Table tennis clubs, coaches and keen home players want to train alone against balls that come from two places in turn. A launcher with one outlet lets the player settle into one spot. The product is a table-top ball launcher with two heads, worked by a handheld remote. The side-to-side spread must run by itself during a drill; height and spin may stay as set before it. Some drills use one head only. A stuck ball must be cleared at the table without tools.

It stands in dry halls and homes, among dust and ball fluff. It is sold through sports dealers, who also repair it, so worn parts must come out with ordinary hand tools. The maker is a plastics moulder that assembles by hand. Its largest press takes pieces up to 320 × 320 mm.

| Need | Target or limit |
|---|---|
| Volume | 5,000 a year |
| Factory cost | 95 euros |
| Balls | 40.0 to 40.6 mm, 2.7 g; at least 100 held |
| Rate | up to 70 a minute, heads firing in turn |
| Ball speed | up to 14 m/s |
| Launch points | at least 250 mm apart in any setting |
| Sideways sweep | at least 15° per head, landing on a 2,740 × 1,525 mm table |
| Height setting | from 15° down to 25° up |
| Spin | top, back, side and mixtures |
| Size, any setting | 750 wide, 400 deep, 450 mm high |
| Mass without balls | 5 kg |
| Supply | maker's 12 V, 36 W adapter, 5.5 × 2.1 mm plug |
| Remote | maker's 2.4 GHz unit |
| Table bracket | three 6 mm studs, 10 mm high: two 130 mm apart, the third 81 mm ahead of their middle |

---

**Where the bowl and the heads can stand**

A hundred balls of 33.5 ml, loosely packed so that they fill half the space, need 6.7 litres. At 70 balls a minute each head fires every 1.7 s.

Putting the heads in front of the bowl fails on depth. Even a bowl that uses all 450 mm of height is about 160 mm across. The column and a head at full swing add 31 + 211 mm, so the total is 402 mm before any gap between them, and 40 mm balls arch easily in so narrow a bowl. I put the heads beside the bowl instead. The bowl is 287 mm across and holds 8.0 litres. The columns stand 188 mm out, which leaves about 14 mm between bowl and column. A head turned fully outward reaches 141 mm past its column's centre, so the width limit would allow no more than 234 mm.

Two bowls with two feeders would shorten the ball's way, but they need a second gear motor, star and tray. The cost aim rules that out: one feed serves both heads.

**One star, two outlets**

Under the bowl an acetal star with five pockets carries balls round a 52 mm radius. It passes two inlets and two outlets each turn, so it delivers ten balls a turn, or 80 a minute at 8 rpm. Five is odd, so the outlets are served in turn, every 36°. Fixed guides above and below the star peel each ball into a column. A loose plate closes one inlet for play with one head.

The gear motor gives 1 N m, or 1 / 0.052 = 19 N at the ball. Lifting the five or so balls in a column's rise takes 5 × 0.027 = 0.13 N; friction and stirring dominate. I estimate 0.35 N m at most, still to be tested. The worm holds the queue, so no brake is needed. The motor's gearbox is the star's only bearing.

The ball's way is 43 mm wide at the housings' seams, which leaves 2.4 mm for the largest ball. Its bends in the columns have a 45 mm centre radius.

**Speed and spin from two wheels**

One wheel ties spin to speed. Three wheels per head give every spin electrically, but add two motors, hubs and tyres to the machine. I use two wheels, each with its own speed, and let the user turn the head about the line of flight, 100° each way.

The wheels are 52 mm across on centres 90 mm apart, so the gap is 38 mm. At 9,500 rpm the rim runs at π × 0.052 × 158 = 26 m/s. The ball slips, because it touches the tyres for only 19 mm. With an estimated 13 N squeeze and a friction of 1, the mean drag is about 17 N, and √(2 × 17 × 0.019 / 0.0027) = 15 m/s.

Even at 16 m/s and 40 balls a minute per head, each motor replaces 0.0027 × 16 × 0.026 / 2 / 1.5 = 0.0004 N m. It is rated at 0.008 N m, so plain brushed motors carry the wheels directly on their own bearings.

**A sweep that forgives a knock**

A servo for each head would know its angle, but needs a sensor and costs more than a plain gear motor. Mine turns a 4 mm crank in a slotted lever, 26 mm from the pan axis. This sweeps asin(4/26) = 8.85° each way.

A disc spring presses the lever on the knuckle with 240 N. This clutch slips at up to 240 × 0.17 × (5.2 + 7.0 mm) = 0.5 N m, so a hand can set the aim. The motor then sees at most 0.5 × 4/22 = 0.09 N m, under half of its 0.2 N m rating.

Tilt is set by hand and clamped by a thumb nut. A head of about 0.4 kg asks at most 0.4 × 9.81 × 0.0685 = 0.27 N m; I estimate that the clamp holds 0.7 N m. Two foam pads give the friction that should hold the roll, which is still to be tested.

**Housings that fit the press**

The machine is 445 mm wide over the lower columns, so one housing doesn't fit a 320 mm press. Base and columns are separate, and the largest piece is the bowl. Sheet steel of 1 mm for base and columns, about 0.38 m², would weigh 3.0 kg against 1.2 kg in plastic, and take the machine to 5.9 kg.

At 5,000 a year the plastic pieces are moulded, apart from film, foam and circuit boards. Base, columns and head shells are ABS. Columns and heads split lengthwise, so the curved ways open straight out of the tool. Collars, knuckles and barrels are clear polycarbonate, which shows a stuck ball. The bowl is polypropylene. Wheel cores and cranks are glass-filled nylon, and the cores' bores are reamed so that the wheels run true. The tyres are moulded on the cores. Motor plates and column clamps are stamped from galvanised steel, and hubs are turned from brass.

**Twelve volts and moving heads**

The feed's limit of 0.36 A, the heads' limits of 2 × 1.15 A, 0.2 A for the sweeps and 0.1 A for the electronics add up to 2.96 A of the adapter's 3 A. In play I expect 1.4 A.

A four-core harness climbs each column to a small junction board with a resettable fuse for each motor. Each wheel motor's cable hangs in a free loop of at least 360 mm, because the head's full range takes an estimated 320 mm. The two plugs of a head have different pole counts, so they can't be swapped with each other.

Motors, plugs, switch, socket and standard screws and nuts are bought.

**Building it and getting a ball out**

The heads are built first, then closed into the upper columns. That step needs a second hand on the pan motor. The lower halves close round the collar. Base, board, feed and deck go together from below upward; the columns slide in, and the bowl twists on last.

Two thumb screws hold each column. Three turns back, the column slides out and opens the feed's outlet; a latched plug frees it fully. The main board comes out from below on its cover. One screw frees each wheel once the shells are open.

**Check against the brief**

- Cost: not costed. The single feed, crank sweep and hand-set tilt and roll serve it. Pieces, tools and assembly must be priced against 95 euros before release.
- Volume and press: press met; the largest piece is 287 mm across. The hours of hand assembly for 5,000 a year must be worked out.
- Balls: met; 8.0 litres, half filled, is about 114 balls of 40.6 mm.
- Rate: met by speed, 80 a minute. With sticky balls one can pinch at an inlet; the controller backs the star off, and stops at the third try. To be tested.
- Ball speed: to be tested; about 15 m/s estimated, with little in hand. If it falls short, the wheels must stand closer together.
- Launch points: met; 295 mm with both heads turned fully inward.
- Sweep: met at 17.7°, but only with the heads set about 3° inward for long balls. At the clutch's middle the outermost ball leaves the table's side beyond 2.2 m. There is no angle sensor, so the user aims by eye. The knuckle needs a mark for this setting, which isn't in the model yet.
- Height setting: met, 20° down to 30° up.
- Spin: met in range, but a head turned fully inward and rolled by about 45° presses its cable on the bowl; the cable's exit must be turned away from it. The amount of spin is to be tested.
- Size: met; about 660 wide, 355 deep and 380 mm high at the worst settings.
- Mass: met, about 4.1 kg.
- Supply: not shown. The 2.96 A leaves 0.04 A, but heads' limits 2% too high take 0.05 A. They must be set lower, and rely on firmware still to be written.
- Remote: to be tested. The aerial must be placed clear of the steel motor plate.
- Bracket: met in place and height by three sockets in the base; their 0.2 mm of play must be checked against the moulding tolerance over 130 mm.
- One-head play: met by the loose plate.
- Jams without tools: met at the feed's outlet. A ball wedged in the upper bend must be pushed from below; to be tested. If that fails, the column needs a hatch there that opens by hand.
- Dust: no joint is sealed; wear is to be tested.
- Repair: met for whole units; screws and bolts take ordinary tools. The ball springs are riveted, the wheel hubs pressed and the stirrer springs glued, so these are changed with their barrel, motor or cone.

design.py (build123d, millimetres) builds the pieces and their assembly, and ends with product, the parts list, where each made piece names the folder of its shop programs. Its other words: bodies: what moves as one, the first standing still; joins: how the copies of a body hold; joints: a tree, each at 0 in the pose drawn; flexible: thin and springy; stops: copies that meet at the end of a range; loops: pins that close a linkage; cables: drawn only; order: each copy with the way it comes from, and how far; show: about six seconds of the product at work; set: formed after fitting; beside: lies by the product; yearly: how many are made in a year; spec: the ratings, loads, sizes and flows of such a product; drives: what moves each axis; tools: tool points with their payload. Part 1 of 3:

FILE: design.py
import math
from functools import cache

from build123d import *


BALL = 40  # ITTF ball, 40.0 to 40.6
WAY = 21.5  # half the clear width of the ball's way
BEND = 45  # centre radius of its bends
WALL, RIB = 2.5, 1.6
DRAFT, RIB_DRAFT = 1, 0.6
PILOT, CLEAR, M4_CLEAR = 2.3, 3.3, 4.5  # holes for 2.9 tapping screws, clearance for these and M3, and for M4
M3, M4 = (3, 0.5), (4, 0.7)
PLATE_HOLE, PIVOT_HOLE = 3.5, 4.2  # for M3 in punched steel, and for the M4 tilt pivots
LOCK_WASHER = 0.8  # DIN 127 B for M3, pressed flat
BOSS, HEAD_SEAT, NUT_FLATS, SPIGOT = 9, 6.2, 5.6, 5.8  # bolt bosses of the split housings

# Base
BASE_L, BASE_W, BASE_R, BASE_WALL = 274, 202, 20, 3.5
FLOOR_Z, SEAM_Z, DECK_Z, WING_Z, SEAT_Z, PLATE_Z = 1.5, 54, 67, 103, 114, 98
LIP = 2.5  # inside the seam
DRUM_R, RING_R, SEAT_R = 95.5, 92.5, 77.3
WING_X, WING_Y = 125, 50
BLOCK_X, BLOCK_Y = 37, 97.5
LABEL, LABEL_R = (68, 45, 0.3), 2
QUARTERS = [(x, y) for x in (-1, 1) for y in (-1, 1)]
DECK_POSTS, DECK_POST_Z, WELL_Z = [(90 * x, 71 * y) for x, y in QUARTERS], 58.5, 61
THUMBS, WING_HOLES = (108, 29.6), (87, 40)
VENT = (-68, -80)
FEET = [(112 * x, 78 * y) for x, y in QUARTERS]
STUD_SOCKETS = [(-65, -3), (65, -3), (0, -84)]  # for the table bracket's three studs
SWITCH_X, SWITCH_Y, JACK_X, PANEL_Z = -72, 99, 72, 28  # in the back wall; the switch's recess leaves it a panel of 2
COVER, COVER_AT, OPENING = (66, 39, 5), (0, 52, 4), (54, 36, 2)  # the bottom cover and the opening behind it: half sizes and corner
COVER_HOLES = [(60 * x, 26 * y) for x, y in QUARTERS]
BOARD, BOARD_Z, BOARD_T, BOARD_HOLE = (104, 68), 10, 1.6, 3.2  # on the cover
BOARD_HOLES = [(47 * x, 29 * y) for x, y in QUARTERS]
BOARD_SOCKETS = {"supply": (36, 28), "feed": (0, -28), "A": (-29, -28), "B": (29, -28)}
XH_PITCH, XH_HIGH, XH_MATED = 2.5, 7, 9.8  # JST XH
VH_PITCH, VH_HOLE, VH_MATED = 3.96, 1.7, 16.5  # JST VH, for the supply alone

# Feed
TRAY_Z, TRACK_Z, TRAY_TOP, GUIDE_Z, MOUTH_X = 49, 51.5, 86, 65, 100
TRACK_R, LEAVE, EXIT_BEND = 52, 42, 65  # the circle that the balls ride, the angle at which they leave it, and the bend into the column
TRAY_POSTS = [(60 * x, 60 * y) for x, y in QUARTERS]
POCKETS, SWEEP, ROTOR_R, TIP_R, ROTOR_Z = 5, 28, 68, 18, (66, 77)
INLET_R, INLET = 51.8, (50, 85)
STEM_D, KEY_R, STIR_R, STIR_Z, STIR_SPRING = 19, 5.2, 20, 122, (7.5, 1, 60)  # the springs lie level, and sweep the whole floor of the bowl
STIR_ROOT, STIR_PEG, STIR_BAY = 10.5, 8, (11, 1.5, 2)  # where the springs begin, and their pegs' length; width, corner and wall of their bays in the cone
FEED_HOLES = [(x, y) for x in (-9, 9) for y in (-25, 8)]  # worm gear motor 46 x 32
FEED_SHAFT, FEED_FLAT, FEED_OUT = 6, 5.5, 14
FEED_HUB, SET_SCREW, ROTOR_WEB = (14, 24, 5), 5, 2.4  # the hub across flats, its length, height of its set screw
FEED_PLATE, FEED_Z, FEED_BUSH = (69, 9), 47, 10.1  # the steel plate under the tray: half width and corner, its underside, the hole that centres the motor's bush
BLANK_AT, FINGER_HOLE = (0, 150), 20  # the spare plate lies behind the base

# Bowl
RIM_Z, RIM_R = 294.5, 143.5
BOWL = [(76.3, PLATE_Z), (77.2, 116), (82.2, 152), (83, 153), (85.5, 171, 9), (137.5, 189, 44), (141, 289), (RIM_R, 292.5), (RIM_R, RIM_Z)]
BOWL_INSIDE = [(140, RIM_Z), (138, 289.5), (134.6, 191.2, 41), (82.8, 173.2, 12), (74.2, 116.2), (73.3, PLATE_Z)]
LOCK_ANGLE, LOCK_TURN, LOCK_R, LOCK_HIGH = 22, 14, 67.5, 3  # four twist locks

# Lower column: X runs outward from the robot's middle, Y up, Z out of the seam
COLUMN_X, COLUMN_OUT, COLUMN_IN, COLUMN_HALF, COLUMN_TOP = 188, 222.5, 155, 24, 157
KNEE_Z, HEEL_X, HEEL_HALF, TONGUE_Z, EDGE_R = 41, 207, 15, 97, 2
COLUMN = [(BASE_L / 2, FLOOR_Z), (HEEL_X, FLOOR_Z), (COLUMN_OUT, KNEE_Z), (COLUMN_OUT, COLUMN_TOP), (COLUMN_IN, COLUMN_TOP), (COLUMN_IN, WING_Z, 21),
          (WING_X + 0.2, WING_Z), (WING_X + 0.2, TONGUE_Z), (MOUTH_X, TONGUE_Z), (MOUTH_X, KNEE_Z), (BASE_L / 2, KNEE_Z)]
COLUMN_BOLTS = [(216.5, 141, 21), (216.5, 88, 21), (160.8, 140, 21), (147, 100.5, 21), (178, 8, 13.7)]  # X, Y, seat of the head
NUT_Z = 4.5
CLAMP, CLAMP_Z = (10, 21, 38.5, 3, 1.5), 92.2  # width, toe and heel from the seam, thickness, corner; its top when drawn up
SLOT_Z = (86, 91)  # in the tongue, for the clamp's toe
LINK, LINK_Z = (12, 4.8, 16), 46.3  # the harness's socket in the tongue's end: width, height, length
LETTER_FIELD = (174, 203, 103, 147, 0.3)  # the shallow seat of the column's label
HATCH_Z, HATCH_HALF, HATCH_SCREW_Z = (44, 72), 20.5, 76
SEAM_HOLE, SEAM_HOLES = 2.5, {"outer": 85, "inner": 128, "front": 215}  # small holes on the columns' seams, and their heights

# Collar and upper column: X forward, Y up, Z to the left
SPLAY = 5.5
COLLAR_TOP, COLLAR_HALF, COLLAR_IN, TAB_LIP = 178, 24.3, 21.8, 27
POST_AT, POST_D, POST_BORE, POST_SLIT = 18.2, 7.6, 4.6, 3  # the hollow posts in the collar's corners
HOOK_GRIP = 0.04  # the hooks' ends wedge on the columns' drafted walls as the bolts draw the halves shut
BACK, FRONT, NOSE, LEDGE_Z, SHOULDER_Z, CAP_Z, CAP_BACK = -31, 32, 60, 232, 294, 335, -5
UPPER = [(BACK, COLLAR_TOP), (FRONT, COLLAR_TOP), (FRONT, LEDGE_Z, 17), (NOSE, LEDGE_Z), (NOSE, CAP_Z), (CAP_BACK, CAP_Z), (BACK, SHOULDER_Z)]
FLARE = [(COLLAR_TOP, 24.6, 24.6), (LEDGE_Z + 2, 26, 34), (SHOULDER_Z, 27.5, 35), (CAP_Z, 23, 23)]  # height, half width at the back and at the nose
UPPER_IN = FLARE[0][1] - WALL
UPPER_BOLTS = [(14, 329, 20), (54, 308, 21), (31, 230, 21), (-26, 254, 21), (26.8, 197, 21)]
AXIS_Z, PAN_X, TILT_X = 265.5, 48, 50
WINDOW = 25.5
PAN_PIN, STOP_R = 11, 7
JUNCTION, JUNCTION_AT = (47, 30), (-7.6, 289.5)
JUNCTION_SOCKETS = {"harness": (12, -7), "lower": (-12, -7), "upper": (-12, 7), "pan": (12, 7)}
CABLE_ENTRIES = {"lower": 272, "upper": 284}  # heights of the head cables in the column's back
BUSHING = (8, 7.3, 1.6, 11, 4.8, 12)  # strain relief bushing: hole, its flats, thickest panel, head and its height, length

# Pan drive. The crank sweeps each head over its half of the table; a friction clutch lets a hand set the aim, and gives way to a knock
CRANK_APART, CRANK_R, CRANK_PIN = 26, 4, 4.4
PAN_SWING, PAN_RANGE = math.degrees(math.asin(CRANK_R / CRANK_APART)), 22.5
LEVER_Z, LEVER_T, LEVER_W, LEVER_HUB, CLUTCH_PIN = 29.3, 3, 16, 12, 7  # heights are above the barrel's axis
DISC_SPRING, DISC_FITTED = (14, 7.2, 0.5, 0.9), 0.65  # DIN 2093 B 14: outside, bore, thickness, free height; fitted it presses 240 N, and the clutch slips at 0.5 N m
CLUTCH_WASHER = (3.2, 9, 0.8)  # ISO 7093 M3
PIN_TOP = LEVER_Z + LEVER_T + DISC_FITTED
MOTOR_PLATE, MOTOR_PLATE_Z = (-18, 15, 24.5, 1.5), 306  # back and front from the shaft, half width, thickness
MOTOR_PLATE_R, PAN_BUSH = 2, 8.2
PAN_HOLES, PAN_SHAFT, PAN_FLAT, PAN_OUT = [(0, -11), (0, 11)], 5, 4.5, 8.5

# Knuckle, barrel and head: X along the barrel, Y up, Z to the left
TUBE_R, BORE_R = 24, 21.6
FRAME_X, FRAME_HIGH, CHEEK, PAD_Z = (26, 35), 26, (26, 28.4), 26
TILT_RANGE, TILT_STOP, ROLL_RANGE = (-20, 30), 8, 100
FLANGE_X, FLANGE_R, LUG_R = (28.6, 31.4), 26, 28.5  # the roll bearing
POCKET_Z, PAD_D = 23.8, 15
PIVOT_SLEEVE, PIVOT_FLANGE = (6, 2.5), (9, 0.8)  # the left pivot's shoulder washer, on which the cheek turns freely when the screw is tight
LEAF_X, LEAF_SEAT, LEAF_R, RIVET_HOLE = 5.5, 22.4, 2, 2.1
LEAF = (0.1, 6, 7, 15, 3, 20, 45)  # thickness, width, foot, ramp, tail, the two bends
HEAD_REAR, MUZZLE, CASE_X, CASE_HIGH, CASE_HALF, EAR, SHELL_WALL = 11, 103, (38, 99.5), 76.5, 18, (12.5, 47), 2.3
BARREL_R, MUZZLE_R, MUZZLE_IN, RIB_R = 25.7, 28.5, 23.3, 32
CASE = [(EAR[0], -EAR[1], 13), (CASE_X[0], -EAR[1], 2), (CASE_X[0], -CASE_HIGH, 27), (CASE_X[1], -CASE_HIGH, 30),
        (CASE_X[1], CASE_HIGH, 30), (CASE_X[0], CASE_HIGH, 27), (CASE_X[0], EAR[1], 2), (EAR[0], EAR[1], 13)]
HEAD_BOLTS = [(x, y * side, 15.4) for x, y in ((21.5, 36.5), (97.8, 30.3)) for side in (-1, 1)]
HEAD_NUT_Z = 10
WHEEL_X, WHEEL_Y, WHEEL_D, WHEEL_W = 68.5, 45, 52, 14  # the tyres stand 38 apart
CORE_D, CORE_RIM, CORE_HOLES, TYRE_BORE = 41, (2, 9), (16.8, 10, 3), 30  # the rim's thickness and width; circle, count and size of the holes that the rubber fills
RAIL_Y, RAIL_Z = 4, 20.6  # two rails in each shell keep the ball on the wheels' middle when the head is rolled
RING_BORE, RING_SPIGOT, RING_LUG = 23.5, (24.7, 4.4), (26.2, 2.6, 14)  # radii; the spigot's depth; where the lugs begin, and their angle
POD_R, POD_Z, POD_END, POD_SCREWS, POD_EAR, CABLE_TURN = 17, 44, 63.2, 20.2, (4.2, 9, 3.5), 45  # the ears: radius, height, seat of the screw
MOTOR_D, MOTOR_L, MOTOR_SHAFT, MOTOR_OUT, MOTOR_HOLES = 27.7, 37.8, 2.3, 12, [(-8, 0), (8, 0)]  # 385 can motor
HUB_Z, HUB_FLATS, HUB_SEAT = (-4, 2, 13.5), 8, 6
ROLL_PAD, ROLL_PAD_AT = (10, 2.5, 1), (19.4, 25.65)  # foam, squeezed 34%
ROLL_LUG, ROLL_STOP_Z = (5, 28), 9.9  # half width and top of the barrel's lug; the shell's stop faces
THUMB_NUT = (8, 7, 11, 8.5)  # collar and grip: diameter and length
THUMB_SCREW, THUMB_RELIEF = (10, 10.5, 16), (3, 2)  # head diameter and height, length of the M4 shank; diameter and width of its relief
THUMB_TIP, CLIP = (3, 3, 0.5), (2.3, 6, 0.6)  # the plain tip: diameter, length, start of its groove; DIN 6799 clip: groove, outside, thickness

SIDES = (-1, 1)  # A and B
PAN, SWEPT = {-1: -10, 1: -2}, {-1: -8, 1: -2}  # of the heads, and of their levers
TILT = 3
ON_DECK = (50, 3)  # the balls ahead of each stirrer spring: radius, count
HEAP = [(55, 8, 5), (75, 10, 0), (110, 16, 0), (38, 5, 0), (74, 10, 18), (0, 1, 0), (116, 16, 11), (40.5, 5, 36), (80, 10, 0), (117.5, 16, 0), (4, 1, 54), (44, 5, 0), (82, 10, 18), (118, 8, 11), (37, 5, 36), (0, 1, 0)]  # rings of balls: radius, count, first angle
ORANGE_ONES = (0, 4, 9)  # of every eleven
MUZZLE_BALL, BARREL_BALL, KNUCKLE_BALL = (84.2, -1.76), (1, -1.62), (9.5, -1.56)


def figure(points):
    """A closed outline through (x, y) or (x, y, corner radius)."""
    corners = []
    for before, p, after in zip(points[-1:] + points, points, points[1:] + points[:1]):
        at, a, b = Vector(p[:2]), *(Vector(q[0] - p[0], q[1] - p[1]).normalized() for q in (before, after))
        half, r = math.radians(a.get_angle(b)) / 2, p[2] if len(p) > 2 else 0
        corners.append((at + a * (r / math.tan(half)), at + (a + b).normalized() * (r / math.sin(half) - r), at + b * (r / math.tan(half))) if r else (at,))
    with BuildSketch() as outline:
        with BuildLine():
            for corner, after in zip(corners, corners[1:] + corners[:1]):
                if len(corner) > 1:
                    ThreePointArc(*corner)
                Line(corner[-1], after[0])
        make_face()
    return outline.sketch


def inset(points, depth):
    """The anticlockwise outline with every side moved inward."""
    moved = []
    for before, p, after in zip(points[-1:] + points, points, points[1:] + points[:1]):
        a, b = (Vector(q[0] - o[0], q[1] - o[1]).normalized() for o, q in ((before, p), (p, after)))
        shift = Vector(-a.Y - b.Y, a.X + b.X) * (depth / (1 + a.dot(b)))
        moved.append((p[0] + shift.X, p[1] + shift.Y, *(max(r - math.copysign(depth, a.cross(b).Z), 0.5) for r in p[2:])))
    return moved


def oblong(x0, x1, y0, y1, *radius):
    return figure([(x0, y0, *radius), (x1, y0, *radius), (x1, y1, *radius), (x0, y1, *radius)])


def centred(half_x, half_y, radius, grow=0):
    return oblong(-half_x - grow, half_x + grow, -half_y - grow, half_y + grow, radius + grow)


def drafted(sketch, wide, narrow, angle=DRAFT):
    """The sketch lies at the height `wide`, and draws in toward `narrow`."""
    base = Plane((0, 0, wide), x_dir=(1, 0, 0), z_dir=(0, 0, narrow - wide))
    with BuildPart() as prism:
        extrude(sketch.moved(Location((0, 0, wide))), abs(narrow - wide), dir=base.z_dir)
        if angle:
            draft([face for face in prism.faces() if abs(face.normal_at().Z) < 0.5], base, angle)
    return prism.part


def pin(x, y, root, tip, d, angle=RIB_DRAFT):
    """A boss, or the core of a hole: d across at its tip, wider at its root."""
    high, plane = abs(tip - root), Plane((x, y, root), x_dir=(1, 0, 0), z_dir=(0, 0, tip - root))
    return Solid.make_cone(d / 2 + high * math.tan(math.radians(angle)), d / 2, high, plane) if angle else Solid.make_cylinder(d / 2, high, plane)


def turned(points, axis=Axis.Z, arc=360):
    """An outline of (radius, z) turned about Z, or of (x, radius) about X."""
    with BuildPart() as body:
        revolve(Plane.XZ * figure(points) if axis == Axis.Z else figure(points), axis, arc)
    return body.part.rotate(axis, -arc / 2) if arc < 360 else body.part


def rounded(body, radius, end=-1):
    """The body with the edge of its top (or, with end 0, its bottom) rounded."""
    return body.solid().fillet(radius, body.edges().group_by(Axis.Z)[end])


def hexagon(x, y, flats, turn=0):
    with BuildSketch() as outline:
        with Locations((x, y)):
            RegularPolygon(flats / 2, 6, major_radius=False, rotation=turn)
    return outline.sketch


def keyed(d, flat, z0, z1, angle=0):
    """A D shaft or its bore, d across at z1, with the flat toward +X."""
    return pin(0, 0, z0, z1, d, angle) & drafted(oblong(-d, flat - d / 2 + abs(z1 - z0) * math.tan(math.radians(angle)), -d, d), z0, z1, angle)


def bolt_pockets(bolts, nut_z, top):
    """Outside of a split housing: six-sided pockets for the nuts down to nut_z, or without it seats for the heads."""
    return [drafted(hexagon(x, y, NUT_FLATS + 2 * (top - nut_z) * math.tan(math.radians(RIB_DRAFT)), 30), top, nut_z, RIB_DRAFT) if nut_z
            else pin(x, y, top, seat, HEAD_SEAT) for x, y, seat in bolts]


def bolted(half, bolts, nut_z):
    """The half with its bolt holes, and with spigots or (on the nuts' side) their sockets."""
    with BuildPart() as part:
        add(half)
        for x, y, _ in bolts:
            if nut_z:
                add(pin(x, y, -1, 1.7, SPIGOT + 0.15, 2), mode=Mode.SUBTRACT)
            else:
                add(pin(x, y, 0, -1.5, SPIGOT, 2))
        add([pin(x, y, -2, (nut_z or seat) + 0.1, CLEAR - 0.1) for x, y, seat in bolts], mode=Mode.SUBTRACT)
    return part.part


# ---------------------------------------------------------------- base

def base_plan(depth=0):
    return oblong(depth - BASE_L / 2, BASE_L / 2 - depth, depth - BASE_W / 2, BASE_W / 2 - depth, BASE_R - depth)


def panel_holes():
    """Cut-outs for the 19 x 13 rocker switch and the M8 supply socket."""
    back = Plane.XZ.offset(-SWITCH_Y)
    switch = drafted(oblong(-9.6, 9.6, -6.45, 6.45), 0, 3, 0) + drafted(centred(12, 9, 1), -40, 0)
    return [back * Pos(SWITCH_X, PANEL_Z) * switch, back * pin(JACK_X, PANEL_Z, -40, 3, 8.2, 0)]


TUB_POSTS = [(*at, DECK_POST_Z) for at in DECK_POSTS] + [(*at, FEED_Z) for at in TRAY_POSTS]


@cache
def tub_skin():
    with BuildPart() as skin:
        add(rounded(drafted(base_plan(), SEAM_Z, FLOOR_Z), 4, 0))
        add([pin(x, y, 0, top - 10.5, 4.6) for x, y, top in TUB_POSTS], mode=Mode.SUBTRACT)  # the posts are hollow from below
        add([pin(x, y, 0, 12, 6.2) for x, y in STUD_SOCKETS], mode=Mode.SUBTRACT)
        add(Pos(COVER_AT) * drafted(centred(*COVER, 0.4), -COVER_AT[2], WALL), mode=Mode.SUBTRACT)  # the cover and its screw heads lie in here
    return skin.part


def make_base_tub():
    floor = FLOOR_Z + BASE_WALL
    with BuildPart() as room:
        add(rounded(drafted(base_plan(BASE_WALL), SEAM_Z, floor), 1.5, 0))
        add([pin(x, y, floor - 1, top, 8.4) for x, y, top in TUB_POSTS], mode=Mode.SUBTRACT)
        add([pin(x, y, floor - 1, 14.5, 11) for x, y in STUD_SOCKETS], mode=Mode.SUBTRACT)
        add([Pos(COVER_AT) * rim for rim in (drafted(centred(*COVER, 2.9), 0, 2 * WALL), *[pin(x, y, WALL, BOARD_Z, 6.2) for x, y in COVER_HOLES])], mode=Mode.SUBTRACT)
        ribs = [oblong(x - 0.9, x + 0.9, -BASE_W / 2, BASE_W / 2) for x in (-105, -75, 75, 105)] + [oblong(-BASE_L / 2, BASE_L / 2, y - 0.9, y + 0.9) for y in (-45, -15)]
        add([drafted(rib, floor - 1, floor + 8) for rib in ribs], mode=Mode.SUBTRACT)
    with BuildPart() as tub:
        add(tub_skin())
        add(room.part, mode=Mode.SUBTRACT)
        add(drafted(base_plan(1.6), SEAM_Z, SEAM_Z + LIP, 2) - drafted(base_plan(BASE_WALL), SEAM_Z, SEAM_Z + LIP, 0))  # the lip that locates the deck
        add([pin(x, y, SEAM_Z, DECK_POST_Z, 8.4) for x, y in DECK_POSTS])
        add([pin(x, y, top, top - 11, PILOT - 0.2) for x, y, top in TUB_POSTS], mode=Mode.SUBTRACT)
        add([Pos(COVER_AT) * hole for hole in (drafted(centred(*OPENING), 2 * WALL, WALL), *[pin(x, y, WALL, BOARD_Z, PILOT, 0) for x, y in COVER_HOLES])], mode=Mode.SUBTRACT)
        notch = drafted(oblong(WING_X, BASE_L, -COLUMN_HALF - 0.5, COLUMN_HALF + 0.5), SEAM_Z + 4, KNEE_Z)
        add([notch, notch.rotate(Axis.Z, 180)], mode=Mode.SUBTRACT)  # for the columns' tongues
        add(panel_holes(), mode=Mode.SUBTRACT)
    return tub.part


def make_bottom_cover():
    """Carries the main board, which comes out with it from below."""
    with BuildPart() as cover:
        add(drafted(centred(*COVER), 0, WALL))
        add([pin(x, y, 1, BOARD_Z, 6.2) for x, y in BOARD_HOLES])
        add([pin(x, y, BOARD_Z, 1.5, PILOT - 0.1) for x, y in BOARD_HOLES] + [pin(x, y, 0, WALL, CLEAR, 0) for x, y in COVER_HOLES], mode=Mode.SUBTRACT)
        add([drafted(oblong(x - 1.2, x + 1.2, -13, 13, 1), WALL, 0, 2) for x in range(-24, 25, 8)], mode=Mode.SUBTRACT)  # vents
    return cover.part


def deck_body(depth):
    """Skirt, drum with its wings, bowl seat and label block, with every face moved inward by depth."""
    with BuildSketch() as drum:
        Circle(DRUM_R - depth)
        add(oblong(depth - WING_X, WING_X - depth, depth - WING_Y, WING_Y - depth, 4.5 - depth))
        fillet([v for v in drum.vertices() if abs(v.Y) > WING_Y / 2 and abs(v.X) < DRUM_R and abs(v.X) > WING_Y], 45 + depth)
    with BuildPart() as body:
        add(rounded(drafted(base_plan(depth), SEAM_Z - bool(depth), DECK_Z - depth), 3.5 - 0.8 * depth))
        wings = drafted(drum.sketch, WELL_Z, WING_Z - depth)
        add(wings if depth else rounded(wings, 1.5))
        add(turned([(0, TONGUE_Z - depth), (RING_R - depth, TONGUE_Z - depth), (RING_R - 0.5 - depth, SEAT_Z - depth, 9 - depth), (0, SEAT_Z - depth)]))
        block = drafted(oblong(depth - BLOCK_X, BLOCK_X - depth, depth - BLOCK_Y, -62, 2.5 - depth / 3), WELL_Z, SEAT_Z - depth)
        add(block if depth else rounded(block, 1))
        add(turned([(0, PLATE_Z - depth), (SEAT_R + depth, PLATE_Z - depth), (SEAT_R + 1 + depth, SEAT_Z + 6), (0, SEAT_Z + 6)]), mode=Mode.SUBTRACT)
    return body.part


def inlet(grow=0):
    """One of the two ball holes under the bowl."""
    with BuildSketch() as hole:
        SlotArc(Edge.make_circle(INLET_R, start_angle=INLET[0], end_angle=INLET[1]), 2 * (WAY + grow))
    return hole.sketch


def track_side(across, end):
    """The line that runs `across` to the left of a ball that leaves the star for column B."""
    r, turn = TRACK_R - across, math.radians(LEAVE)
    return [(r * math.cos(turn), -r * math.sin(turn)), (r / math.cos(turn) + across * math.tan(turn), across, EXIT_BEND + across), (end, across)]


def guide(root, tip):
    """The rib that peels the balls out of the star, above or below their middle."""
    return drafted(figure(track_side(WAY - 1.2, MOUTH_X) + track_side(WAY + 0.9, MOUTH_X)[::-1]), root, tip, RIB_DRAFT)


def round_z(shapes, count, first=0):
    return [shape.rotate(Axis.Z, first + k * 360 / count) for k in range(count) for shape in shapes]


@cache
def deck_skin():
    with BuildPart() as skin:
        add(deck_body(0))
        add(round_z([drafted(oblong(LOCK_R - 2.5, LOCK_R + 5, -8, 8.4), PLATE_Z - 1, PLATE_Z + LOCK_HIGH + 2.7)], 4, LOCK_ANGLE))  # the bowl's catches
        add([pin(x, y, DECK_Z + 1, WELL_Z, 7) for x, y in DECK_POSTS], mode=Mode.SUBTRACT)
        add([pin(WING_HOLES[0] * x, WING_HOLES[1] * y, WING_Z + 1, WING_Z - 1.5, 4) for x, y in QUARTERS], mode=Mode.SUBTRACT)
    return skin.part


def clamp_seats():
    """Under the wings: for each column clamp two guide ribs, a ledge for its heel, and a pad that the tongue is drawn up to."""
    x, (wide, toe, heel, *_), root = THUMBS[0], CLAMP, WING_Z - BASE_WALL + 0.5
    between = x - wide / 2 - 0.3, x + wide / 2 + 0.3
    with BuildPart() as seat:
        add(drafted(oblong(between[0] - 1.9, between[1] + 1.9, COLUMN_HALF + 0.7, heel + 2), root, SLOT_Z[0] + 0.5, RIB_DRAFT))
        add([drafted(oblong(*between, toe, end), SLOT_Z[0], top, RIB_DRAFT) for end, top in ((heel + 0.35, CLAMP_Z), (heel - 2, root))], mode=Mode.SUBTRACT)
        add(drafted(oblong(between[0] - 1.9, between[1] + 1.9, toe, COLUMN_HALF), root, TONGUE_Z - toe * math.tan(math.radians(DRAFT)), RIB_DRAFT))
        mirror(about=Plane.XZ)
        mirror(about=Plane.YZ)
    return seat.part


def make_deck():
    under = PLATE_Z - BASE_WALL
    with BuildPart() as room:
        add(deck_body(BASE_WALL))
        add([pin(x, y, DECK_Z, DECK_POST_Z, 11) for x, y in DECK_POSTS], mode=Mode.SUBTRACT)
        add(clamp_seats(), mode=Mode.SUBTRACT)
        add(round_z([guide(under + 1, ROTOR_Z[1] + 1) & pin(0, 0, under + 1, ROTOR_Z[1], 2 * (TRACK_R + WAY) - 3)], 2), mode=Mode.SUBTRACT)
    with BuildPart() as deck:
        add(deck_skin())
        add(room.part, mode=Mode.SUBTRACT)
        add(drafted(base_plan(1.4), SEAM_Z - 1, SEAM_Z + LIP + 0.2), mode=Mode.SUBTRACT)
        add(round_z([drafted(inlet(), under - 0.01, PLATE_Z + 1, 0)], 2), mode=Mode.SUBTRACT)
        roof = PLATE_Z + LOCK_HIGH + 0.3
        catch = drafted(oblong(LOCK_R, LOCK_R + 5.6, -8.6, 6.1), under - 1, roof) - pin(LOCK_R - 0.2, -4.5, roof, under - 1, 2.9)
        add(round_z([catch], 4, LOCK_ANGLE), mode=Mode.SUBTRACT)  # the bowl's neck gives 0.45 as each lug passes the round detent; the stirrer turns it toward the stops
        add(round_z([drafted(oblong(WING_X - 6, BASE_L, -COLUMN_HALF - 0.7, COLUMN_HALF + 0.7), SEAM_Z - 1, TONGUE_Z + 0.2, RIB_DRAFT)], 2), mode=Mode.SUBTRACT)
        add(pin(0, 0, under - 1, PLATE_Z + 1, STEM_D + 4), mode=Mode.SUBTRACT)  # the stirrer's stem runs clear in here
        add([pin(x, y, SEAM_Z, DECK_Z, CLEAR, 0) for x, y in DECK_POSTS], mode=Mode.SUBTRACT)
        add([pin(THUMBS[0] * x, THUMBS[1] * y, TONGUE_Z, SEAT_Z, M4_CLEAR, 0) for x, y in QUARTERS], mode=Mode.SUBTRACT)
        add(drafted(oblong(VENT[0] - 5, VENT[0] + 5, VENT[1] - 2.2, VENT[1] + 2.2, 2), WELL_Z, DECK_Z + 1), mode=Mode.SUBTRACT)
    return deck.part


def make_front_plate():
    with BuildPart() as plate:
        with BuildSketch():
            RectangleRounded(*LABEL[:2], LABEL_R)
        extrude(amount=LABEL[2])
    return plate.part


def bowl_skin():
    return turned([(0, PLATE_Z), *BOWL, (0, RIM_Z)])


def make_bowl():
    with BuildPart() as bowl:
        add(turned(BOWL + BOWL_INSIDE))
        side = [(LOCK_R + 7.5, 5.8), (LOCK_R + 2, 5.8), (LOCK_R + 1, 3)]  # with a ramp of 20 degrees
        add(round_z([drafted(figure(side + [(x, -y) for x, y in side[::-1]]), PLATE_Z, PLATE_Z + LOCK_HIGH)], 4, LOCK_ANGLE))
    return bowl.part


def make_blanking_plate():
    """Closes either ball hole for play with one head. A finger lifts it by its hole."""
    middle = Vector(INLET_R).rotate(Axis.Z, sum(INLET) / 2)
    with BuildPart() as plate:
        add(drafted(inlet(1.5), 0, 2) & pin(0, 0, 0, 2, 2 * BOWL_INSIDE[-1][0] - 1))
        add(drafted(inlet(-0.8), 2, 5) - drafted(inlet(-2.6), 5, 2))
        add(pin(middle.X, middle.Y, 2, 0, FINGER_HOLE), mode=Mode.SUBTRACT)
    return plate.part


# ---------------------------------------------------------------- feed

def tray_plan(grow):
    half = WAY + grow
    outlet = figure(track_side(-half, MOUTH_X + 15) + track_side(half, MOUTH_X + 15)[::-1])
    with BuildSketch() as plan:
        Circle(TRACK_R + half + 0.05)
        add(round_z([outlet], 2))
    return plan.sketch


def make_feed_tray():
    lean = (TRAY_TOP - TRACK_Z) * math.tan(math.radians(RIB_DRAFT))
    with BuildPart() as tray:
        add(drafted(tray_plan(2.9), TRAY_Z, TRAY_TOP, RIB_DRAFT))
        add([pin(x, y, TRAY_Z, TRACK_Z, 20) for x, y in TRAY_POSTS])
        add(drafted(tray_plan(lean), TRAY_TOP, TRACK_Z, RIB_DRAFT), mode=Mode.SUBTRACT)
        inner = 2 * (TRACK_R - WAY)
        add(pin(0, 0, TRAY_Z + 1, GUIDE_Z - 0.5, inner + 3))  # the inner rail
        add(round_z([guide(TRAY_Z + 1, GUIDE_Z) & pin(0, 0, TRAY_Z, GUIDE_Z, 2 * (TRACK_R + WAY) + 8)], 2))
        add(drafted(oblong(0.3 - MOUTH_X, MOUTH_X - 0.3, -MOUTH_X, MOUTH_X), TRAY_Z, TRAY_TOP, RIB_DRAFT), mode=Mode.INTERSECT)
        add([pin(x, y, TRAY_Z, TRACK_Z, CLEAR, 0) for x, y in TRAY_POSTS] + [pin(0, 0, GUIDE_Z, TRAY_Z, inner - 0.6)], mode=Mode.SUBTRACT)
    return tray.part


def make_feed_motor_plate():
    half, corner = FEED_PLATE
    with BuildPart() as plate:
        with BuildSketch():
            RectangleRounded(2 * half, 2 * half, corner)
            Circle(FEED_BUSH / 2, mode=Mode.SUBTRACT)
            with Locations(*FEED_HOLES, *TRAY_POSTS):
                Circle(PLATE_HOLE / 2, mode=Mode.SUBTRACT)
        extrude(amount=TRAY_Z - FEED_Z)
    return plate.part


def star(depth):
    """The rotor's plan: each pocket's trailing side is swept back and rounded, so that it pushes the ball along its way out."""
    r, sweep, pitch = WAY + depth, math.radians(SWEEP), 360 / POCKETS
    corner = (TRACK_R - r, -r * math.tan(math.pi / 4 - sweep / 2), r - 0.5)
    pocket = figure([(TRACK_R + 35, r), (TRACK_R - r, r, r - 0.5), corner, (corner[0] + 60 * math.cos(sweep), corner[1] - 60 * math.sin(sweep))])
    with BuildSketch() as plan:
        Circle(ROTOR_R - depth)
        add(round_z([pocket], POCKETS), mode=Mode.SUBTRACT)
        for pushing, radius in ((False, 3.5), (True, TIP_R)):
            tips = [v for v in plan.vertices() if math.hypot(v.X, v.Y) > ROTOR_R - depth - 0.1]
            fillet([v for v in tips if (math.degrees(math.atan2(v.Y, v.X)) % pitch > pitch / 2) == pushing], radius - depth)
    return plan.sketch


@cache
def rotor_skin():
    with BuildPart() as skin:
        add(drafted(star(0), *ROTOR_Z))
        add([pin(x, 0, ROTOR_Z[1] - 1, ROTOR_Z[1] + 2.3, 2.5, 2) for x in (-KEY_R, KEY_R)])  # these drive the stirrer
    return skin.part


def make_feed_rotor():
    web, foot, flats = ROTOR_Z[1] - ROTOR_WEB, ROTOR_Z[0] - 2, FEED_HUB[0]
    with BuildPart() as rotor:
        add(rotor_skin())
        add(drafted(star(2.2), ROTOR_Z[0] - 1, web), mode=Mode.SUBTRACT)
        add(pin(0, 0, web + 1, foot, flats + 6.4))
        add(round_z([drafted(oblong(3.5, ROTOR_R - 2.3, -0.8, 0.8), web + 1, ROTOR_Z[0] + 1)], POCKETS, 32))
        add([drafted(hexagon(0, 0, flats + 0.4), foot, web, RIB_DRAFT), pin(0, 0, web, ROTOR_Z[1], M4_CLEAR, 0)], mode=Mode.SUBTRACT)
    return rotor.part


FEED_HUB_Z = ROTOR_Z[1] - ROTOR_WEB - FEED_HUB[1]
FEED_HUB_CHAMFER, FEED_HUB_BORE = 1, FEED_Z + FEED_OUT - FEED_HUB_Z


def make_feed_hub():
    """The floor of its bore sits on the shaft's end, and a set screw holds it on the flat. Its hexagon drives the rotor, which lifts off."""
    (flats, length, screw_z), thread, r = FEED_HUB, M4[0], FEED_SHAFT / 2
    corner = flats / math.sqrt(3)
    with BuildPart() as hub:
        add(drafted(hexagon(0, 0, flats), 0, length, 0))
        add(turned([(0, 0), (corner - FEED_HUB_CHAMFER, 0), (corner + 1, FEED_HUB_CHAMFER + 1), (corner + 1, length - FEED_HUB_CHAMFER - 1), (corner - FEED_HUB_CHAMFER, length), (0, length)]), mode=Mode.INTERSECT)
        add(turned([(0, 0), (r + 0.4, 0), (r, 0.4), (r, FEED_HUB_BORE), (0, FEED_HUB_BORE)]), mode=Mode.SUBTRACT)
        add([pin(0, 0, 0, length, thread, 0), Plane.XZ * pin(0, screw_z, 0, -flats, thread, 0)], mode=Mode.SUBTRACT)
    return hub.part


STEM_FLOOR = ROTOR_Z[1] + WALL
CONE_TOP = [(0, STEM_FLOOR), (7.3, STEM_FLOOR), (8.1, STIR_Z + 13), (10.8, STIR_Z + 13), (STIR_R - 0.1, STIR_Z + 5), (STIR_R, STIR_Z)]
CONE_UNDER = [(STIR_R - 0.1, STIR_Z - 5), (STIR_R - 2.2, STIR_Z - 5), (STIR_R - 2.4, STIR_Z + 4), (STEM_D / 2 + 0.85, STIR_Z + 10.3), (STEM_D / 2, ROTOR_Z[1]), (0, ROTOR_Z[1])]


def stirrer_pegs():
    """They take the springs' bending; epoxy keeps the springs on."""
    outer, wire, _ = STIR_SPRING
    return round_z([Plane.XZ * pin(0, STIR_Z, STIR_ROOT - 1.5, STIR_ROOT + STIR_PEG, outer - 2 * wire - 0.2, 0)], 2)


def stirrer_bays():
    """The pegs end inside these, so that a spring has room to bend round a ball that sticks in an inlet."""
    wide, corner, _ = STIR_BAY
    bay = oblong(-wide / 2, wide / 2, STIR_ROOT, STIR_R + 2 * corner, corner)
    return round_z([drafted(bay, STIR_Z, STIR_Z + way * 14, -DRAFT) for way in (-1, 1)], 2)


def cone_skin():
    return turned([*CONE_TOP, (STEM_D / 2 - 1, STIR_Z), (STEM_D / 2 - 1, ROTOR_Z[1] + 1), (0, ROTOR_Z[1] + 1)]) - stirrer_bays() + stirrer_pegs()


def make_stirrer_cone():
    half, low, high = STIR_BAY[0] / 2 + STIR_BAY[2], STIR_Z - 5, STIR_Z + 12
    hollow = turned([(STEM_D / 2, low), (STIR_R - 1, low), (STIR_R - 1, STIR_Z + 4.5), (STEM_D / 2, high)])
    with BuildPart() as cone:
        add(turned(CONE_TOP + CONE_UNDER))
        add(drafted(oblong(-half, half, -STIR_R, STIR_R), high, low) & hollow)  # the bays' walls
        add(stirrer_bays(), mode=Mode.SUBTRACT)
        add(stirrer_pegs())
        add([pin(x, 0, ROTOR_Z[1], STEM_FLOOR, d, 0) for x, d in ((0, M4_CLEAR), (-KEY_R, 2.8), (KEY_R, 2.8))], mode=Mode.SUBTRACT)
    return cone.part


def make_stirrer_spring():
    outer, wire, length = STIR_SPRING
    with BuildPart() as spring:
        with BuildSketch():
            Circle(outer / 2)
            Circle(outer / 2 - wire, mode=Mode.SUBTRACT)
        extrude(amount=length)
    return spring.part


# ---------------------------------------------------------------- lower column

def column_body(depth):
    """The L of the column, which narrows below the knee."""
    beyond = 2 * COLUMN_HALF - HEEL_HALF
    side = [(FLOOR_Z - 1, -5), (COLUMN_TOP + 5, -5), (COLUMN_TOP + 5, beyond), (2 * KNEE_Z - FLOOR_Z + 2, beyond), (FLOOR_Z - 1, HEEL_HALF)]
    with BuildPart() as body:
        add(drafted(figure(inset(COLUMN, depth)), -bool(depth), COLUMN_HALF - depth))
        if not depth:
            fillet([edge for edge in body.edges().group_by(Axis.Z)[-1] if edge.center().X > WING_X + 2 and KNEE_Z + 1 < edge.center().Y < COLUMN_TOP - 1], EDGE_R)
        extrude(Plane.YZ * figure(inset(side, depth)), BASE_L, dir=(1, 0, 0), mode=Mode.INTERSECT)
    return body.part


def lower_way(half, top):
    level = TRACK_Z + WAY
    return figure([(MOUTH_X - 5, level - half), (COLUMN_X + half, level - half, BEND + half), (COLUMN_X + half, top), (COLUMN_X - half, top),
                   (COLUMN_X - half, level + half, BEND - half), (MOUTH_X - 5, level + half)])


@cache
def column_skin(nuts):
    near, far = (THUMBS[0] + way * (CLAMP[0] / 2 + 0.2) for way in (-1, 1))
    slot = [(MOUTH_X - 1, SLOT_Z[0] - 0.8), (near, SLOT_Z[0]), (far + 0.3, SLOT_Z[0]), (far + 0.3, CLAMP_Z), (near, CLAMP_Z), (near, SLOT_Z[1]), (MOUTH_X - 1, SLOT_Z[1])]
    with BuildPart() as skin:
        add(column_body(0))
        add(drafted(figure(slot), WAY - 0.01, COLUMN_HALF + 1, 0), mode=Mode.SUBTRACT)  # the clamp's toe slides in here, and rises behind the step
        add(drafted(figure([(MOUTH_X - 1, TONGUE_Z - 2), (MOUTH_X + 5, TONGUE_Z + 1), (MOUTH_X - 1, TONGUE_Z + 1)]), COLUMN_HALF + 1, -1), mode=Mode.SUBTRACT)  # lead-in
        add(drafted(oblong(*LETTER_FIELD[:4], 1.5), COLUMN_HALF - LETTER_FIELD[4], COLUMN_HALF + 1, 0), mode=Mode.SUBTRACT)
        add(bolt_pockets(COLUMN_BOLTS, nuts * NUT_Z, COLUMN_HALF + 1), mode=Mode.SUBTRACT)
    return skin.part


def column_half(nuts):
    with BuildPart() as ribs:
        add(drafted(lower_way(WAY + RIB + 0.25, COLUMN_TOP - 7), COLUMN_HALF, -2, RIB_DRAFT))
        add(drafted(oblong(COLUMN_X, COLUMN_OUT, 120, 134), -3, COLUMN_HALF + 1, RIB_DRAFT), mode=Mode.SUBTRACT)  # the harness leaves the way here
        add([pin(x, y, COLUMN_HALF, -2, BOSS) for x, y, _ in COLUMN_BOLTS])
        x, y, _ = COLUMN_BOLTS[0]
        add(drafted(oblong(COLUMN_X + WAY + 1, x, y - 3.7, y + 3.7), COLUMN_HALF, -2, RIB_DRAFT))  # ties this boss to the way
        add(drafted(oblong(COLUMN_OUT - 4.7, COLUMN_OUT, KNEE_Z - 1, HATCH_Z[0] + 3), COLUMN_HALF, -2, RIB_DRAFT))  # the hatch's lower edge lies on this ledge
    with BuildPart() as half:
        add(column_skin(nuts))
        add(column_body(WALL) - ribs.part, mode=Mode.SUBTRACT)
        add(drafted(lower_way(WAY, COLUMN_TOP - 5), 0, WAY, RIB_DRAFT), mode=Mode.SUBTRACT)
        add(drafted(oblong(COLUMN_X - COLLAR_HALF - 0.15, COLUMN_X + COLLAR_HALF + 0.15, COLUMN_TOP - 4, COLLAR_TOP), 0, WAY, RIB_DRAFT), mode=Mode.SUBTRACT)
        add(drafted(oblong(MOUTH_X - 1, MOUTH_X + 4, LINK_Z - LINK[1] / 2 - 0.15, LINK_Z + LINK[1] / 2 + 0.15), 0, LINK[0] / 2 + 0.1), mode=Mode.SUBTRACT)  # holds the harness's socket
        (low, high), ledge = HATCH_Z, COLUMN_OUT - WALL - 0.4
        add(drafted(figure([(ledge, low), (COLUMN_OUT + 1, low), (COLUMN_OUT + 1, high), (ledge - 3, high), (ledge - 3, low + 2), (ledge, low + 2)]), 0, HATCH_HALF, RIB_DRAFT), mode=Mode.SUBTRACT)
        add(Plane.YZ * pin(HATCH_SCREW_Z, 0, COLUMN_OUT - 4, COLUMN_OUT + 1, CLEAR, 0), mode=Mode.SUBTRACT)
        add([Plane.YZ * pin(SEAM_HOLES[name], 0, x - 3, x + 3, SEAM_HOLE, 0) for name, x in (("outer", COLUMN_OUT), ("inner", COLUMN_IN))], mode=Mode.SUBTRACT)
    return bolted(half.part, COLUMN_BOLTS, nuts * NUT_Z)


def make_lower_column_screw_half():
    return column_half(False)


def make_lower_column_nut_half():
    with BuildPart() as half:
        add(column_half(True))
        mirror(about=Plane.XY, mode=Mode.REPLACE)
    return half.part


def make_column_hatch():
    """Gives access to the harness. Its tab lies behind the column's wall, at Z = 0."""
    low, high = HATCH_Z[0] + 0.3, HATCH_Z[1] - 0.3
    with BuildPart() as hatch:
        add(drafted(oblong(0.2 - HATCH_HALF, HATCH_HALF - 0.2, low, high, 1), 0, WALL - 0.1))
        add(drafted(oblong(-6, 6, high - 3, HATCH_SCREW_Z + 4, 1), 0, -1.8))
        add(pin(0, HATCH_SCREW_Z, -1, -7.5, 6))
        add(pin(0, HATCH_SCREW_Z, -7.5, 0, PILOT, 0), mode=Mode.SUBTRACT)
        add(drafted(oblong(-5, 5, low + 3, low + 4.6), WALL, 1.2, 3), mode=Mode.SUBTRACT)  # nail nick
    return hatch.part


def make_thumb_screw():
    (d, high, length), (neck, wide), r, (tip, beyond, land) = THUMB_SCREW, THUMB_RELIEF, M4[0] / 2, THUMB_TIP
    groove = -length - land, -length - land - CLIP[2] - 0.05
    with BuildPart() as screw:
        add(turned([(0, high), (0, -length - beyond), (tip / 2 - 0.3, -length - beyond), (tip / 2, 0.3 - length - beyond), (tip / 2, -length), (r, r - tip / 2 - length), (r, -wide), (neck / 2, -wide), (neck / 2, 0),
                    (d / 2, 0), (d / 2, high - 0.6), (d / 2 - 0.6, high)]))
        add(pin(0, 0, *groove, d, 0) - pin(0, 0, *groove, CLIP[0], 0), mode=Mode.SUBTRACT)
    return screw.part


def make_column_clamp():
    """Its thumb screw draws the toe up in the column's tongue, and the heel against the deck. Three turns back, the column slides out."""
    wide, toe, heel, thick, corner = CLAMP
    with BuildPart() as clamp:
        with BuildSketch():
            add(oblong(-wide / 2, wide / 2, toe - THUMBS[1], heel - THUMBS[1], corner))
            Circle(M4[0] / 2, mode=Mode.SUBTRACT)
        extrude(amount=thick)
    return clamp.part


# ---------------------------------------------------------------- collar: Z up, X outward, in line with the upper column

def hook_neck(half):
    """The height of a hook whose ends, `half` from the seam, grip a column's drafted end wall."""
    return WALL + (half + 1) * math.tan(math.radians(DRAFT)) - HOOK_GRIP


def collar_tab(face, way, half):
    """A tab that reaches through a column's end wall and hooks behind it."""
    neck = hook_neck(half)
    profile = [(COLLAR_IN + 0.1, -1), (COLLAR_HALF - 0.1, -1), (COLLAR_HALF - 0.1, neck), (TAB_LIP, neck), (TAB_LIP - 0.1, neck + 2.5), (COLLAR_IN + 0.3, neck + 2.5)]
    with BuildPart() as tab:
        extrude(Plane.XZ * figure([(x, face + way * z) for x, z in profile]), half, both=True)
        add(drafted(oblong(0, 2 * TAB_LIP, -half, half), face - way, face + way * 7), mode=Mode.INTERSECT)
    return tab.part


def collar_pad(face, way):
    """Bears on a column's side wall, which the draft sets lower than the seam."""
    inner = COLLAR_IN + 0.9
    return drafted(oblong(-8, 8, inner, COLUMN_HALF - 0.1), face - way, face + way * inner * math.tan(math.radians(DRAFT)))


def collar(side):
    with BuildPart() as part:
        add(drafted(oblong(-COLLAR_HALF, COLLAR_HALF, -COLLAR_HALF, COLLAR_HALF, 3), COLUMN_TOP, COLLAR_TOP, RIB_DRAFT))
        flange = oblong(COLUMN_IN - COLUMN_X, COLUMN_OUT - COLUMN_X, -COLUMN_HALF, COLUMN_HALF, 2)
        add(drafted(flange, COLUMN_TOP, COLUMN_TOP + 2.2).rotate(Axis.Z, -SPLAY))
        back, front = ([(y, COLLAR_TOP - 2), (end, COLLAR_TOP - 1.8), (end, COLLAR_TOP - 0.15), (math.copysign(COLLAR_HALF, y), COLLAR_TOP)] for y, end in ((WAY - 1, -BACK - 0.5), (1 - WAY, 0.5 - FRONT)))
        extrude(Plane.YZ * figure(back + front[::-1]), COLLAR_HALF - 0.25, both=True)  # the flange under the upper column
        add(round_z([collar_tab(COLUMN_TOP, -1, WAY), collar_pad(COLUMN_TOP, -1)], 2, -SPLAY))
        add(round_z([collar_tab(COLLAR_TOP, 1, UPPER_IN), collar_pad(COLLAR_TOP, 1)], 2, 90))
        add(collar_ways(), mode=Mode.SUBTRACT)
        if side < 0:
            mirror(about=Plane.YZ, mode=Mode.REPLACE)
    return part.part

def collar_ways():
    """The way for the balls, between four hollow posts. The harness snaps sideways into the rear outer one."""
    with BuildSketch() as plan:
        Rectangle(2 * COLLAR_IN, 2 * COLLAR_IN)
        add(round_z([oblong(POST_AT - POST_D / 2, COLLAR_HALF + POST_D, POST_AT - POST_D / 2, COLLAR_HALF + POST_D, POST_D / 2)], 4), mode=Mode.SUBTRACT)
    top, foot = COLLAR_TOP + 0.01, COLUMN_TOP - 0.01
    slit = drafted(oblong(COLLAR_IN - 1, POST_AT * math.sqrt(2), -POST_SLIT / 2, POST_SLIT / 2), top, foot, 0.5).rotate(Axis.Z, 45)
    return [drafted(plan.sketch, top, foot, 0.5), slit, *[pin(POST_AT * x, POST_AT * y, top, foot, POST_BORE - 0.4, 0.5) for x, y in QUARTERS]]


def make_collar_a():
    return collar(-1)


def make_collar_b():
    return collar(1)


# ---------------------------------------------------------------- upper column

def flare(depth):
    """The side of the column, which widens toward the knuckle and narrows again to the cap."""
    sections = []
    for z, back, nose in [(COLLAR_TOP - 5, *FLARE[0][1:]), *FLARE[1:-1], (CAP_Z + 1, *FLARE[-1][1:])]:
        x0, x1 = BACK - 2, NOSE + 2
        sections.append(Wire.make_polygon([(x0, z, -4), (x1, z, -4), (x1, z, nose - depth), (x0, z, back - depth)]))
    return Solid.make_loft(sections, ruled=True)


UPPER_TOP = FLARE[2][2] + 1


@cache
def upper_skin(nuts):
    with BuildPart() as skin:
        add(drafted(figure(UPPER), 0, UPPER_TOP))
        add(flare(0), mode=Mode.INTERSECT)
        add(bolt_pockets(UPPER_BOLTS, nuts * NUT_Z, UPPER_TOP), mode=Mode.SUBTRACT)
    return skin.part


def upper_way(half, start, end):
    return figure([(-half, start), (half, start), (half, AXIS_Z - half, BEND - half), (end, AXIS_Z - half), (end, AXIS_Z + half), (-half, AXIS_Z + half, BEND + half)])


def groove(x0, x1, y0, y1, mouth, floor):
    """Takes an edge from the seam's side: of the given size at its floor, and flared at its mouth."""
    lean = (floor - mouth) * math.tan(math.radians(0.5))
    return [drafted(oblong(x0 - grow, x1 + grow, y0 - grow, y1 + grow), mouth, end, angle) for grow, end, angle in ((lean, floor, 0.5), (lean + 0.6, mouth + 2.2, 16))]


@cache
def upper_room():
    seat, (back, front, half, thick), shaft = PAN_X - STOP_R - 0.3, MOTOR_PLATE, PAN_X - CRANK_APART
    (x, y), (wide, high) = JUNCTION_AT, JUNCTION
    with BuildPart() as ribs:
        add(drafted(upper_way(WAY + RIB + 0.3, COLLAR_TOP + 8, NOSE), UPPER_TOP, -2, RIB_DRAFT))
        add([pin(x, y, UPPER_TOP, -2, BOSS) for x, y, _ in UPPER_BOLTS])
        add(pin(UPPER_BOLTS[2][0] - 2, UPPER_BOLTS[2][1] + 2.5, UPPER_TOP, -2, BOSS))  # ties this boss to the way
        add(drafted(oblong(seat - 3, NOSE, AXIS_Z - WINDOW - 2.7, AXIS_Z + WINDOW + 3.7), UPPER_TOP, -2, RIB_DRAFT))  # sill and lintel
        add(drafted(upper_way(WAY, COLLAR_TOP, NOSE + 1), -3, UPPER_TOP + 1, RIB_DRAFT), mode=Mode.SUBTRACT)
        add(drafted(oblong(BACK, 0, 192, 207), -3, UPPER_TOP + 1, RIB_DRAFT), mode=Mode.SUBTRACT)  # the harness joins the way here
        add(drafted(oblong(seat, NOSE + 5, AXIS_Z - WINDOW + 0.5, AXIS_Z + WINDOW - 0.5), -3, UPPER_TOP + 1, RIB_DRAFT), mode=Mode.SUBTRACT)
    with BuildPart() as room:
        add(drafted(figure(inset(UPPER, WALL)), -1, UPPER_TOP))
        add(ribs.part, mode=Mode.SUBTRACT)
        add(drafted(oblong(seat - 1, NOSE + 1, AXIS_Z - WINDOW - 0.1, AXIS_Z + WINDOW + 0.2), -1, UPPER_TOP, RIB_DRAFT))  # the knuckle's window
        add(drafted(oblong(-COLLAR_HALF - 0.15, COLLAR_HALF + 0.15, COLLAR_TOP - 1, COLLAR_TOP + 4), -1, UPPER_TOP, RIB_DRAFT))
        rail = [(0, 200), (0, AXIS_Z, BEND), (BEND + 1, AXIS_Z)]
        rail = figure([(a + 0.9, b - 0.9, *(v - 0.9 for v in r)) for a, b, *r in rail] + [(a - 0.9, b + 0.9, *(v + 0.9 for v in r)) for a, b, *r in rail][::-1])
        add(drafted(rail, UPPER_TOP, WAY, RIB_DRAFT) & drafted(oblong(BACK, seat, COLLAR_TOP, CAP_Z), UPPER_TOP, WAY), mode=Mode.SUBTRACT)  # keeps the balls in the middle
        plate = shaft + back - 0.1, shaft + front + 0.2, MOTOR_PLATE_Z - 0.06, MOTOR_PLATE_Z + thick + 0.06
        for end, mouth in ((plate[1] + 2.2, half - 8), (plate[0] + 3, 0.3)):  # the motor plate's groove in the side, and a rail that leads its back edge from the seam on
            add(drafted(oblong(plate[0] - 2.2, end, plate[2] - 2.2, plate[3] + 2.2), UPPER_TOP, mouth, RIB_DRAFT), mode=Mode.SUBTRACT)
        add(groove(*plate, half - 8, half + 0.1) + groove(*plate, 0.3, half + 0.1))
        board = x - 0.08, x + BOARD_T + 0.08, y - high / 2 - 0.1, y + high / 2 + 0.1
        for y0, y1, mouth in ((board[2], board[3], wide / 2 - 3), (board[2] - 2.2, board[2] + 1.8, 0.3), (board[3] - 1.8, board[3] + 2.2, 0.3)):  # the junction board's likewise
            add(drafted(oblong(board[0] - 2.2, board[1] + 2.2, y0, y1), UPPER_TOP, mouth, RIB_DRAFT), mode=Mode.SUBTRACT)
        add(groove(*board, 0.3, wide / 2 + 0.1))
        hole, flats, panel, *_ = BUSHING
        for at in CABLE_ENTRIES.values():  # the halves close round the head cables' bushings
            add(drafted(oblong(BACK + panel - 0.05, BACK + 4, at - hole / 2 - 1, at + hole / 2 + 1), -1, hole / 2 + 1.5))
            add(Plane.YZ * pin(at, 0, BACK - 1, BACK + 4, hole, 0) & drafted(oblong(BACK - 1, BACK + 4, at - flats / 2, at + flats / 2), -1, hole, 0))
        add(flare(WALL), mode=Mode.INTERSECT)
        add([Plane.XZ * pin(PAN_X, 0, -AXIS_Z, way * (WINDOW + 4.5) - AXIS_Z, d + 0.3, 0) for way, d in ((1, PAN_PIN), (-1, LEVER_HUB))])  # the pan bearings
    return room.part


def upper_half(nuts):
    with BuildPart() as half:
        add(upper_skin(nuts))
        add(upper_room(), mode=Mode.SUBTRACT)
        add(Plane.YZ * pin(SEAM_HOLES["front"], 0, FRONT - 3, FRONT + 3, SEAM_HOLE, 0), mode=Mode.SUBTRACT)
    return bolted(half.part, UPPER_BOLTS, nuts * NUT_Z)


def make_upper_column_screw_half():
    return upper_half(False)


def make_upper_column_nut_half():
    with BuildPart() as half:
        add(upper_half(True))
        mirror(about=Plane.XY, mode=Mode.REPLACE)
    return half.part


# ---------------------------------------------------------------- pan drive: Z up, from the barrel's axis

def make_pan_motor_plate():
    back, front, half, thick = MOTOR_PLATE
    with BuildPart() as plate:
        with BuildSketch():
            add(oblong(back, front, -half, half, MOTOR_PLATE_R))
            Circle(PAN_BUSH / 2, mode=Mode.SUBTRACT)
            with Locations(*PAN_HOLES):
                Circle(PLATE_HOLE / 2, mode=Mode.SUBTRACT)
        extrude(amount=thick)
    return plate.part


SHAFT_END = MOTOR_PLATE_Z + MOTOR_PLATE[3] - PAN_OUT - AXIS_Z
CRANK_Z = SHAFT_END - 0.9


def make_pan_crank():
    """The flat carries the torque, and the floor of the bore sets the height."""
    with BuildPart() as crank:
        with BuildSketch() as arm:
            SlotCenterPoint((CRANK_R / 2, 0), (CRANK_R, 0), 9.6)
        add(drafted(arm.sketch, CRANK_Z, CRANK_Z + 2.6))
        add(pin(0, 0, CRANK_Z + 1, SHAFT_END + 6.4, 8.8))
        add(pin(CRANK_R, 0, CRANK_Z, LEVER_Z + 0.2, CRANK_PIN))
        add(keyed(PAN_SHAFT - 0.05, PAN_FLAT - 0.05, SHAFT_END + 7, SHAFT_END, 0.5), mode=Mode.SUBTRACT)
    return crank.part


def lever_skin():
    return drafted(oblong(-CRANK_APART - CRANK_R - 6.5, LEVER_W / 2, -LEVER_W / 2, LEVER_W / 2, LEVER_W / 2 - 0.5), LEVER_Z, LEVER_Z + LEVER_T)


def make_pan_lever():
    """Its hub is the upper pan journal. The disc spring presses the hub's end on the knuckle's shoulder."""
    with BuildPart() as lever:
        add(lever_skin())
        add(pin(0, 0, LEVER_Z, WINDOW, LEVER_HUB - 0.08))
        with BuildSketch(Plane.XY.offset(LEVER_Z)):
            with Locations((-CRANK_APART, 0)):
                SlotCenterToCenter(2 * CRANK_R + 1, CRANK_PIN + 0.3)
        extrude(amount=LEVER_T, mode=Mode.SUBTRACT)
        add([pin(0, 0, WINDOW, LEVER_Z + LEVER_T, CLUTCH_PIN + 0.2, 0.5), pin(0, 0, WINDOW, WINDOW + 0.8, CLUTCH_PIN + 0.2, 45)], mode=Mode.SUBTRACT)
    return lever.part


# ---------------------------------------------------------------- knuckle and barrel

def both_ways(sketch, half, angle=DRAFT):
    """A prism that draws in to both sides of the parting."""
    return drafted(sketch, 0, half, angle) + drafted(sketch, 0, -half, angle)


def raked(reach, lean_low, lean_high, front):
    """What lies ahead of two faces that stand `reach` behind the pivot, and lie flat at the two ends of its swing."""
    low, high = math.radians(lean_low), math.radians(lean_high)
    x_at = lambda lean, y: (y * math.sin(lean) - reach) / math.cos(lean)
    meet = reach * math.sin((low + high) / 2) / math.cos((high - low) / 2)
    return figure([(x_at(low, -40), -40), (front, -40), (front, 40), (x_at(high, 40), 40), (x_at(high, meet), meet)])


def knuckle_hollow():
    """All that the front slide forms: the bore, the frame's pocket and the room between the cheeks."""
    along = Plane.YZ
    with BuildPart() as hollow:
        add(along * pin(0, 0, FRAME_X[1] + 1, -STOP_R - 3, 2 * WAY - 0.2, 0.5))
        pocket = drafted(oblong(2.2 - FRAME_HIGH, FRAME_HIGH - 2.2, 0.1 - CHEEK[0], CHEEK[0] - 0.1, 7), FRAME_X[1] + 1, FRAME_X[0] + 2.4)
        add(along * pocket)
        add(along * drafted(oblong(-40, 40, -CHEEK[0] - 0.25, CHEEK[0] + 0.25), TILT_X + 23, FRAME_X[1], 0.5))
        add(along * drafted(oblong(-40, 40, -CHEEK[0] - 2, CHEEK[0] + 2), TILT_X + 12, TILT_X + 4, 16))  # the fork's lead-in
        for y in (-1, 1):  # two tongues carry the ball, and stop the tilt
            add(along * drafted(oblong(*sorted((y * 21.8, y * (FRAME_HIGH - 0.3))), -4, 4), FRAME_X[0], TILT_X - TILT_STOP, 0.5), mode=Mode.SUBTRACT)
    return hollow.part


def pan_pin_holes():
    return [Plane.XZ * pin(0, 0, -70, 1 - BORE_R, PILOT), Plane.XZ * pin(0, 0, 70, BORE_R - 1, PAN_PIN - 5)]


def make_knuckle():
    with BuildPart() as knuckle:
        add(Plane.YZ * pin(0, 0, FRAME_X[0] + 1, -STOP_R - 2, 2 * TUBE_R + 0.3, 0))
        extrude(Plane.XZ * raked(STOP_R, -PAN_RANGE, PAN_RANGE, TILT_X), 40, both=True, mode=Mode.INTERSECT)
        cheeks = [(FRAME_X[0], -FRAME_HIGH), (FRAME_X[1], -FRAME_HIGH), (FRAME_X[1] + 0.5, -19), (TILT_X + 11, 0, 7), (FRAME_X[1] + 0.5, 19), (FRAME_X[1], FRAME_HIGH), (FRAME_X[0], FRAME_HIGH)]
        add(both_ways(figure(cheeks), CHEEK[1], RIB_DRAFT) & Plane.YZ * drafted(oblong(-FRAME_HIGH - 0.3, FRAME_HIGH + 0.3, -CHEEK[1], CHEEK[1], 9.5), 0, 2 * TILT_X, 0))
        add([both_ways(oblong(FRAME_X[1] - 1, TILT_X - TILT_STOP + 1, *sorted((y * BORE_R, y * (FRAME_HIGH - 0.2)))), 5) for y in (-1, 1)])
        add(both_ways(oblong(4, FRAME_X[0] + 1, -1, 1), TUBE_R + 1))  # a rib along each side
        root, r = [(0, BORE_R), (STOP_R, BORE_R)], CLUTCH_PIN / 2
        add(Plane.XZ * turned([*root, (STOP_R, WINDOW), (PAN_PIN / 2, WINDOW), (PAN_PIN / 2, WINDOW + 4), (0, WINDOW + 4)]))  # the lower pan pin
        add(Plane.XZ.reverse() * turned([*root, (STOP_R, WINDOW - 1), (LEVER_HUB / 2, WINDOW), (r + 0.7, WINDOW), (r, WINDOW + 0.7), (r, PIN_TOP), (0, PIN_TOP)]))  # the clutch's face and pin
        add([knuckle_hollow(), *pan_pin_holes(), pin(TILT_X, 0, -40, 0, PIVOT_HOLE, 0), pin(TILT_X, 0, 0, 40, PIVOT_SLEEVE[0] + 0.2, 0)], mode=Mode.SUBTRACT)
    return knuckle.part
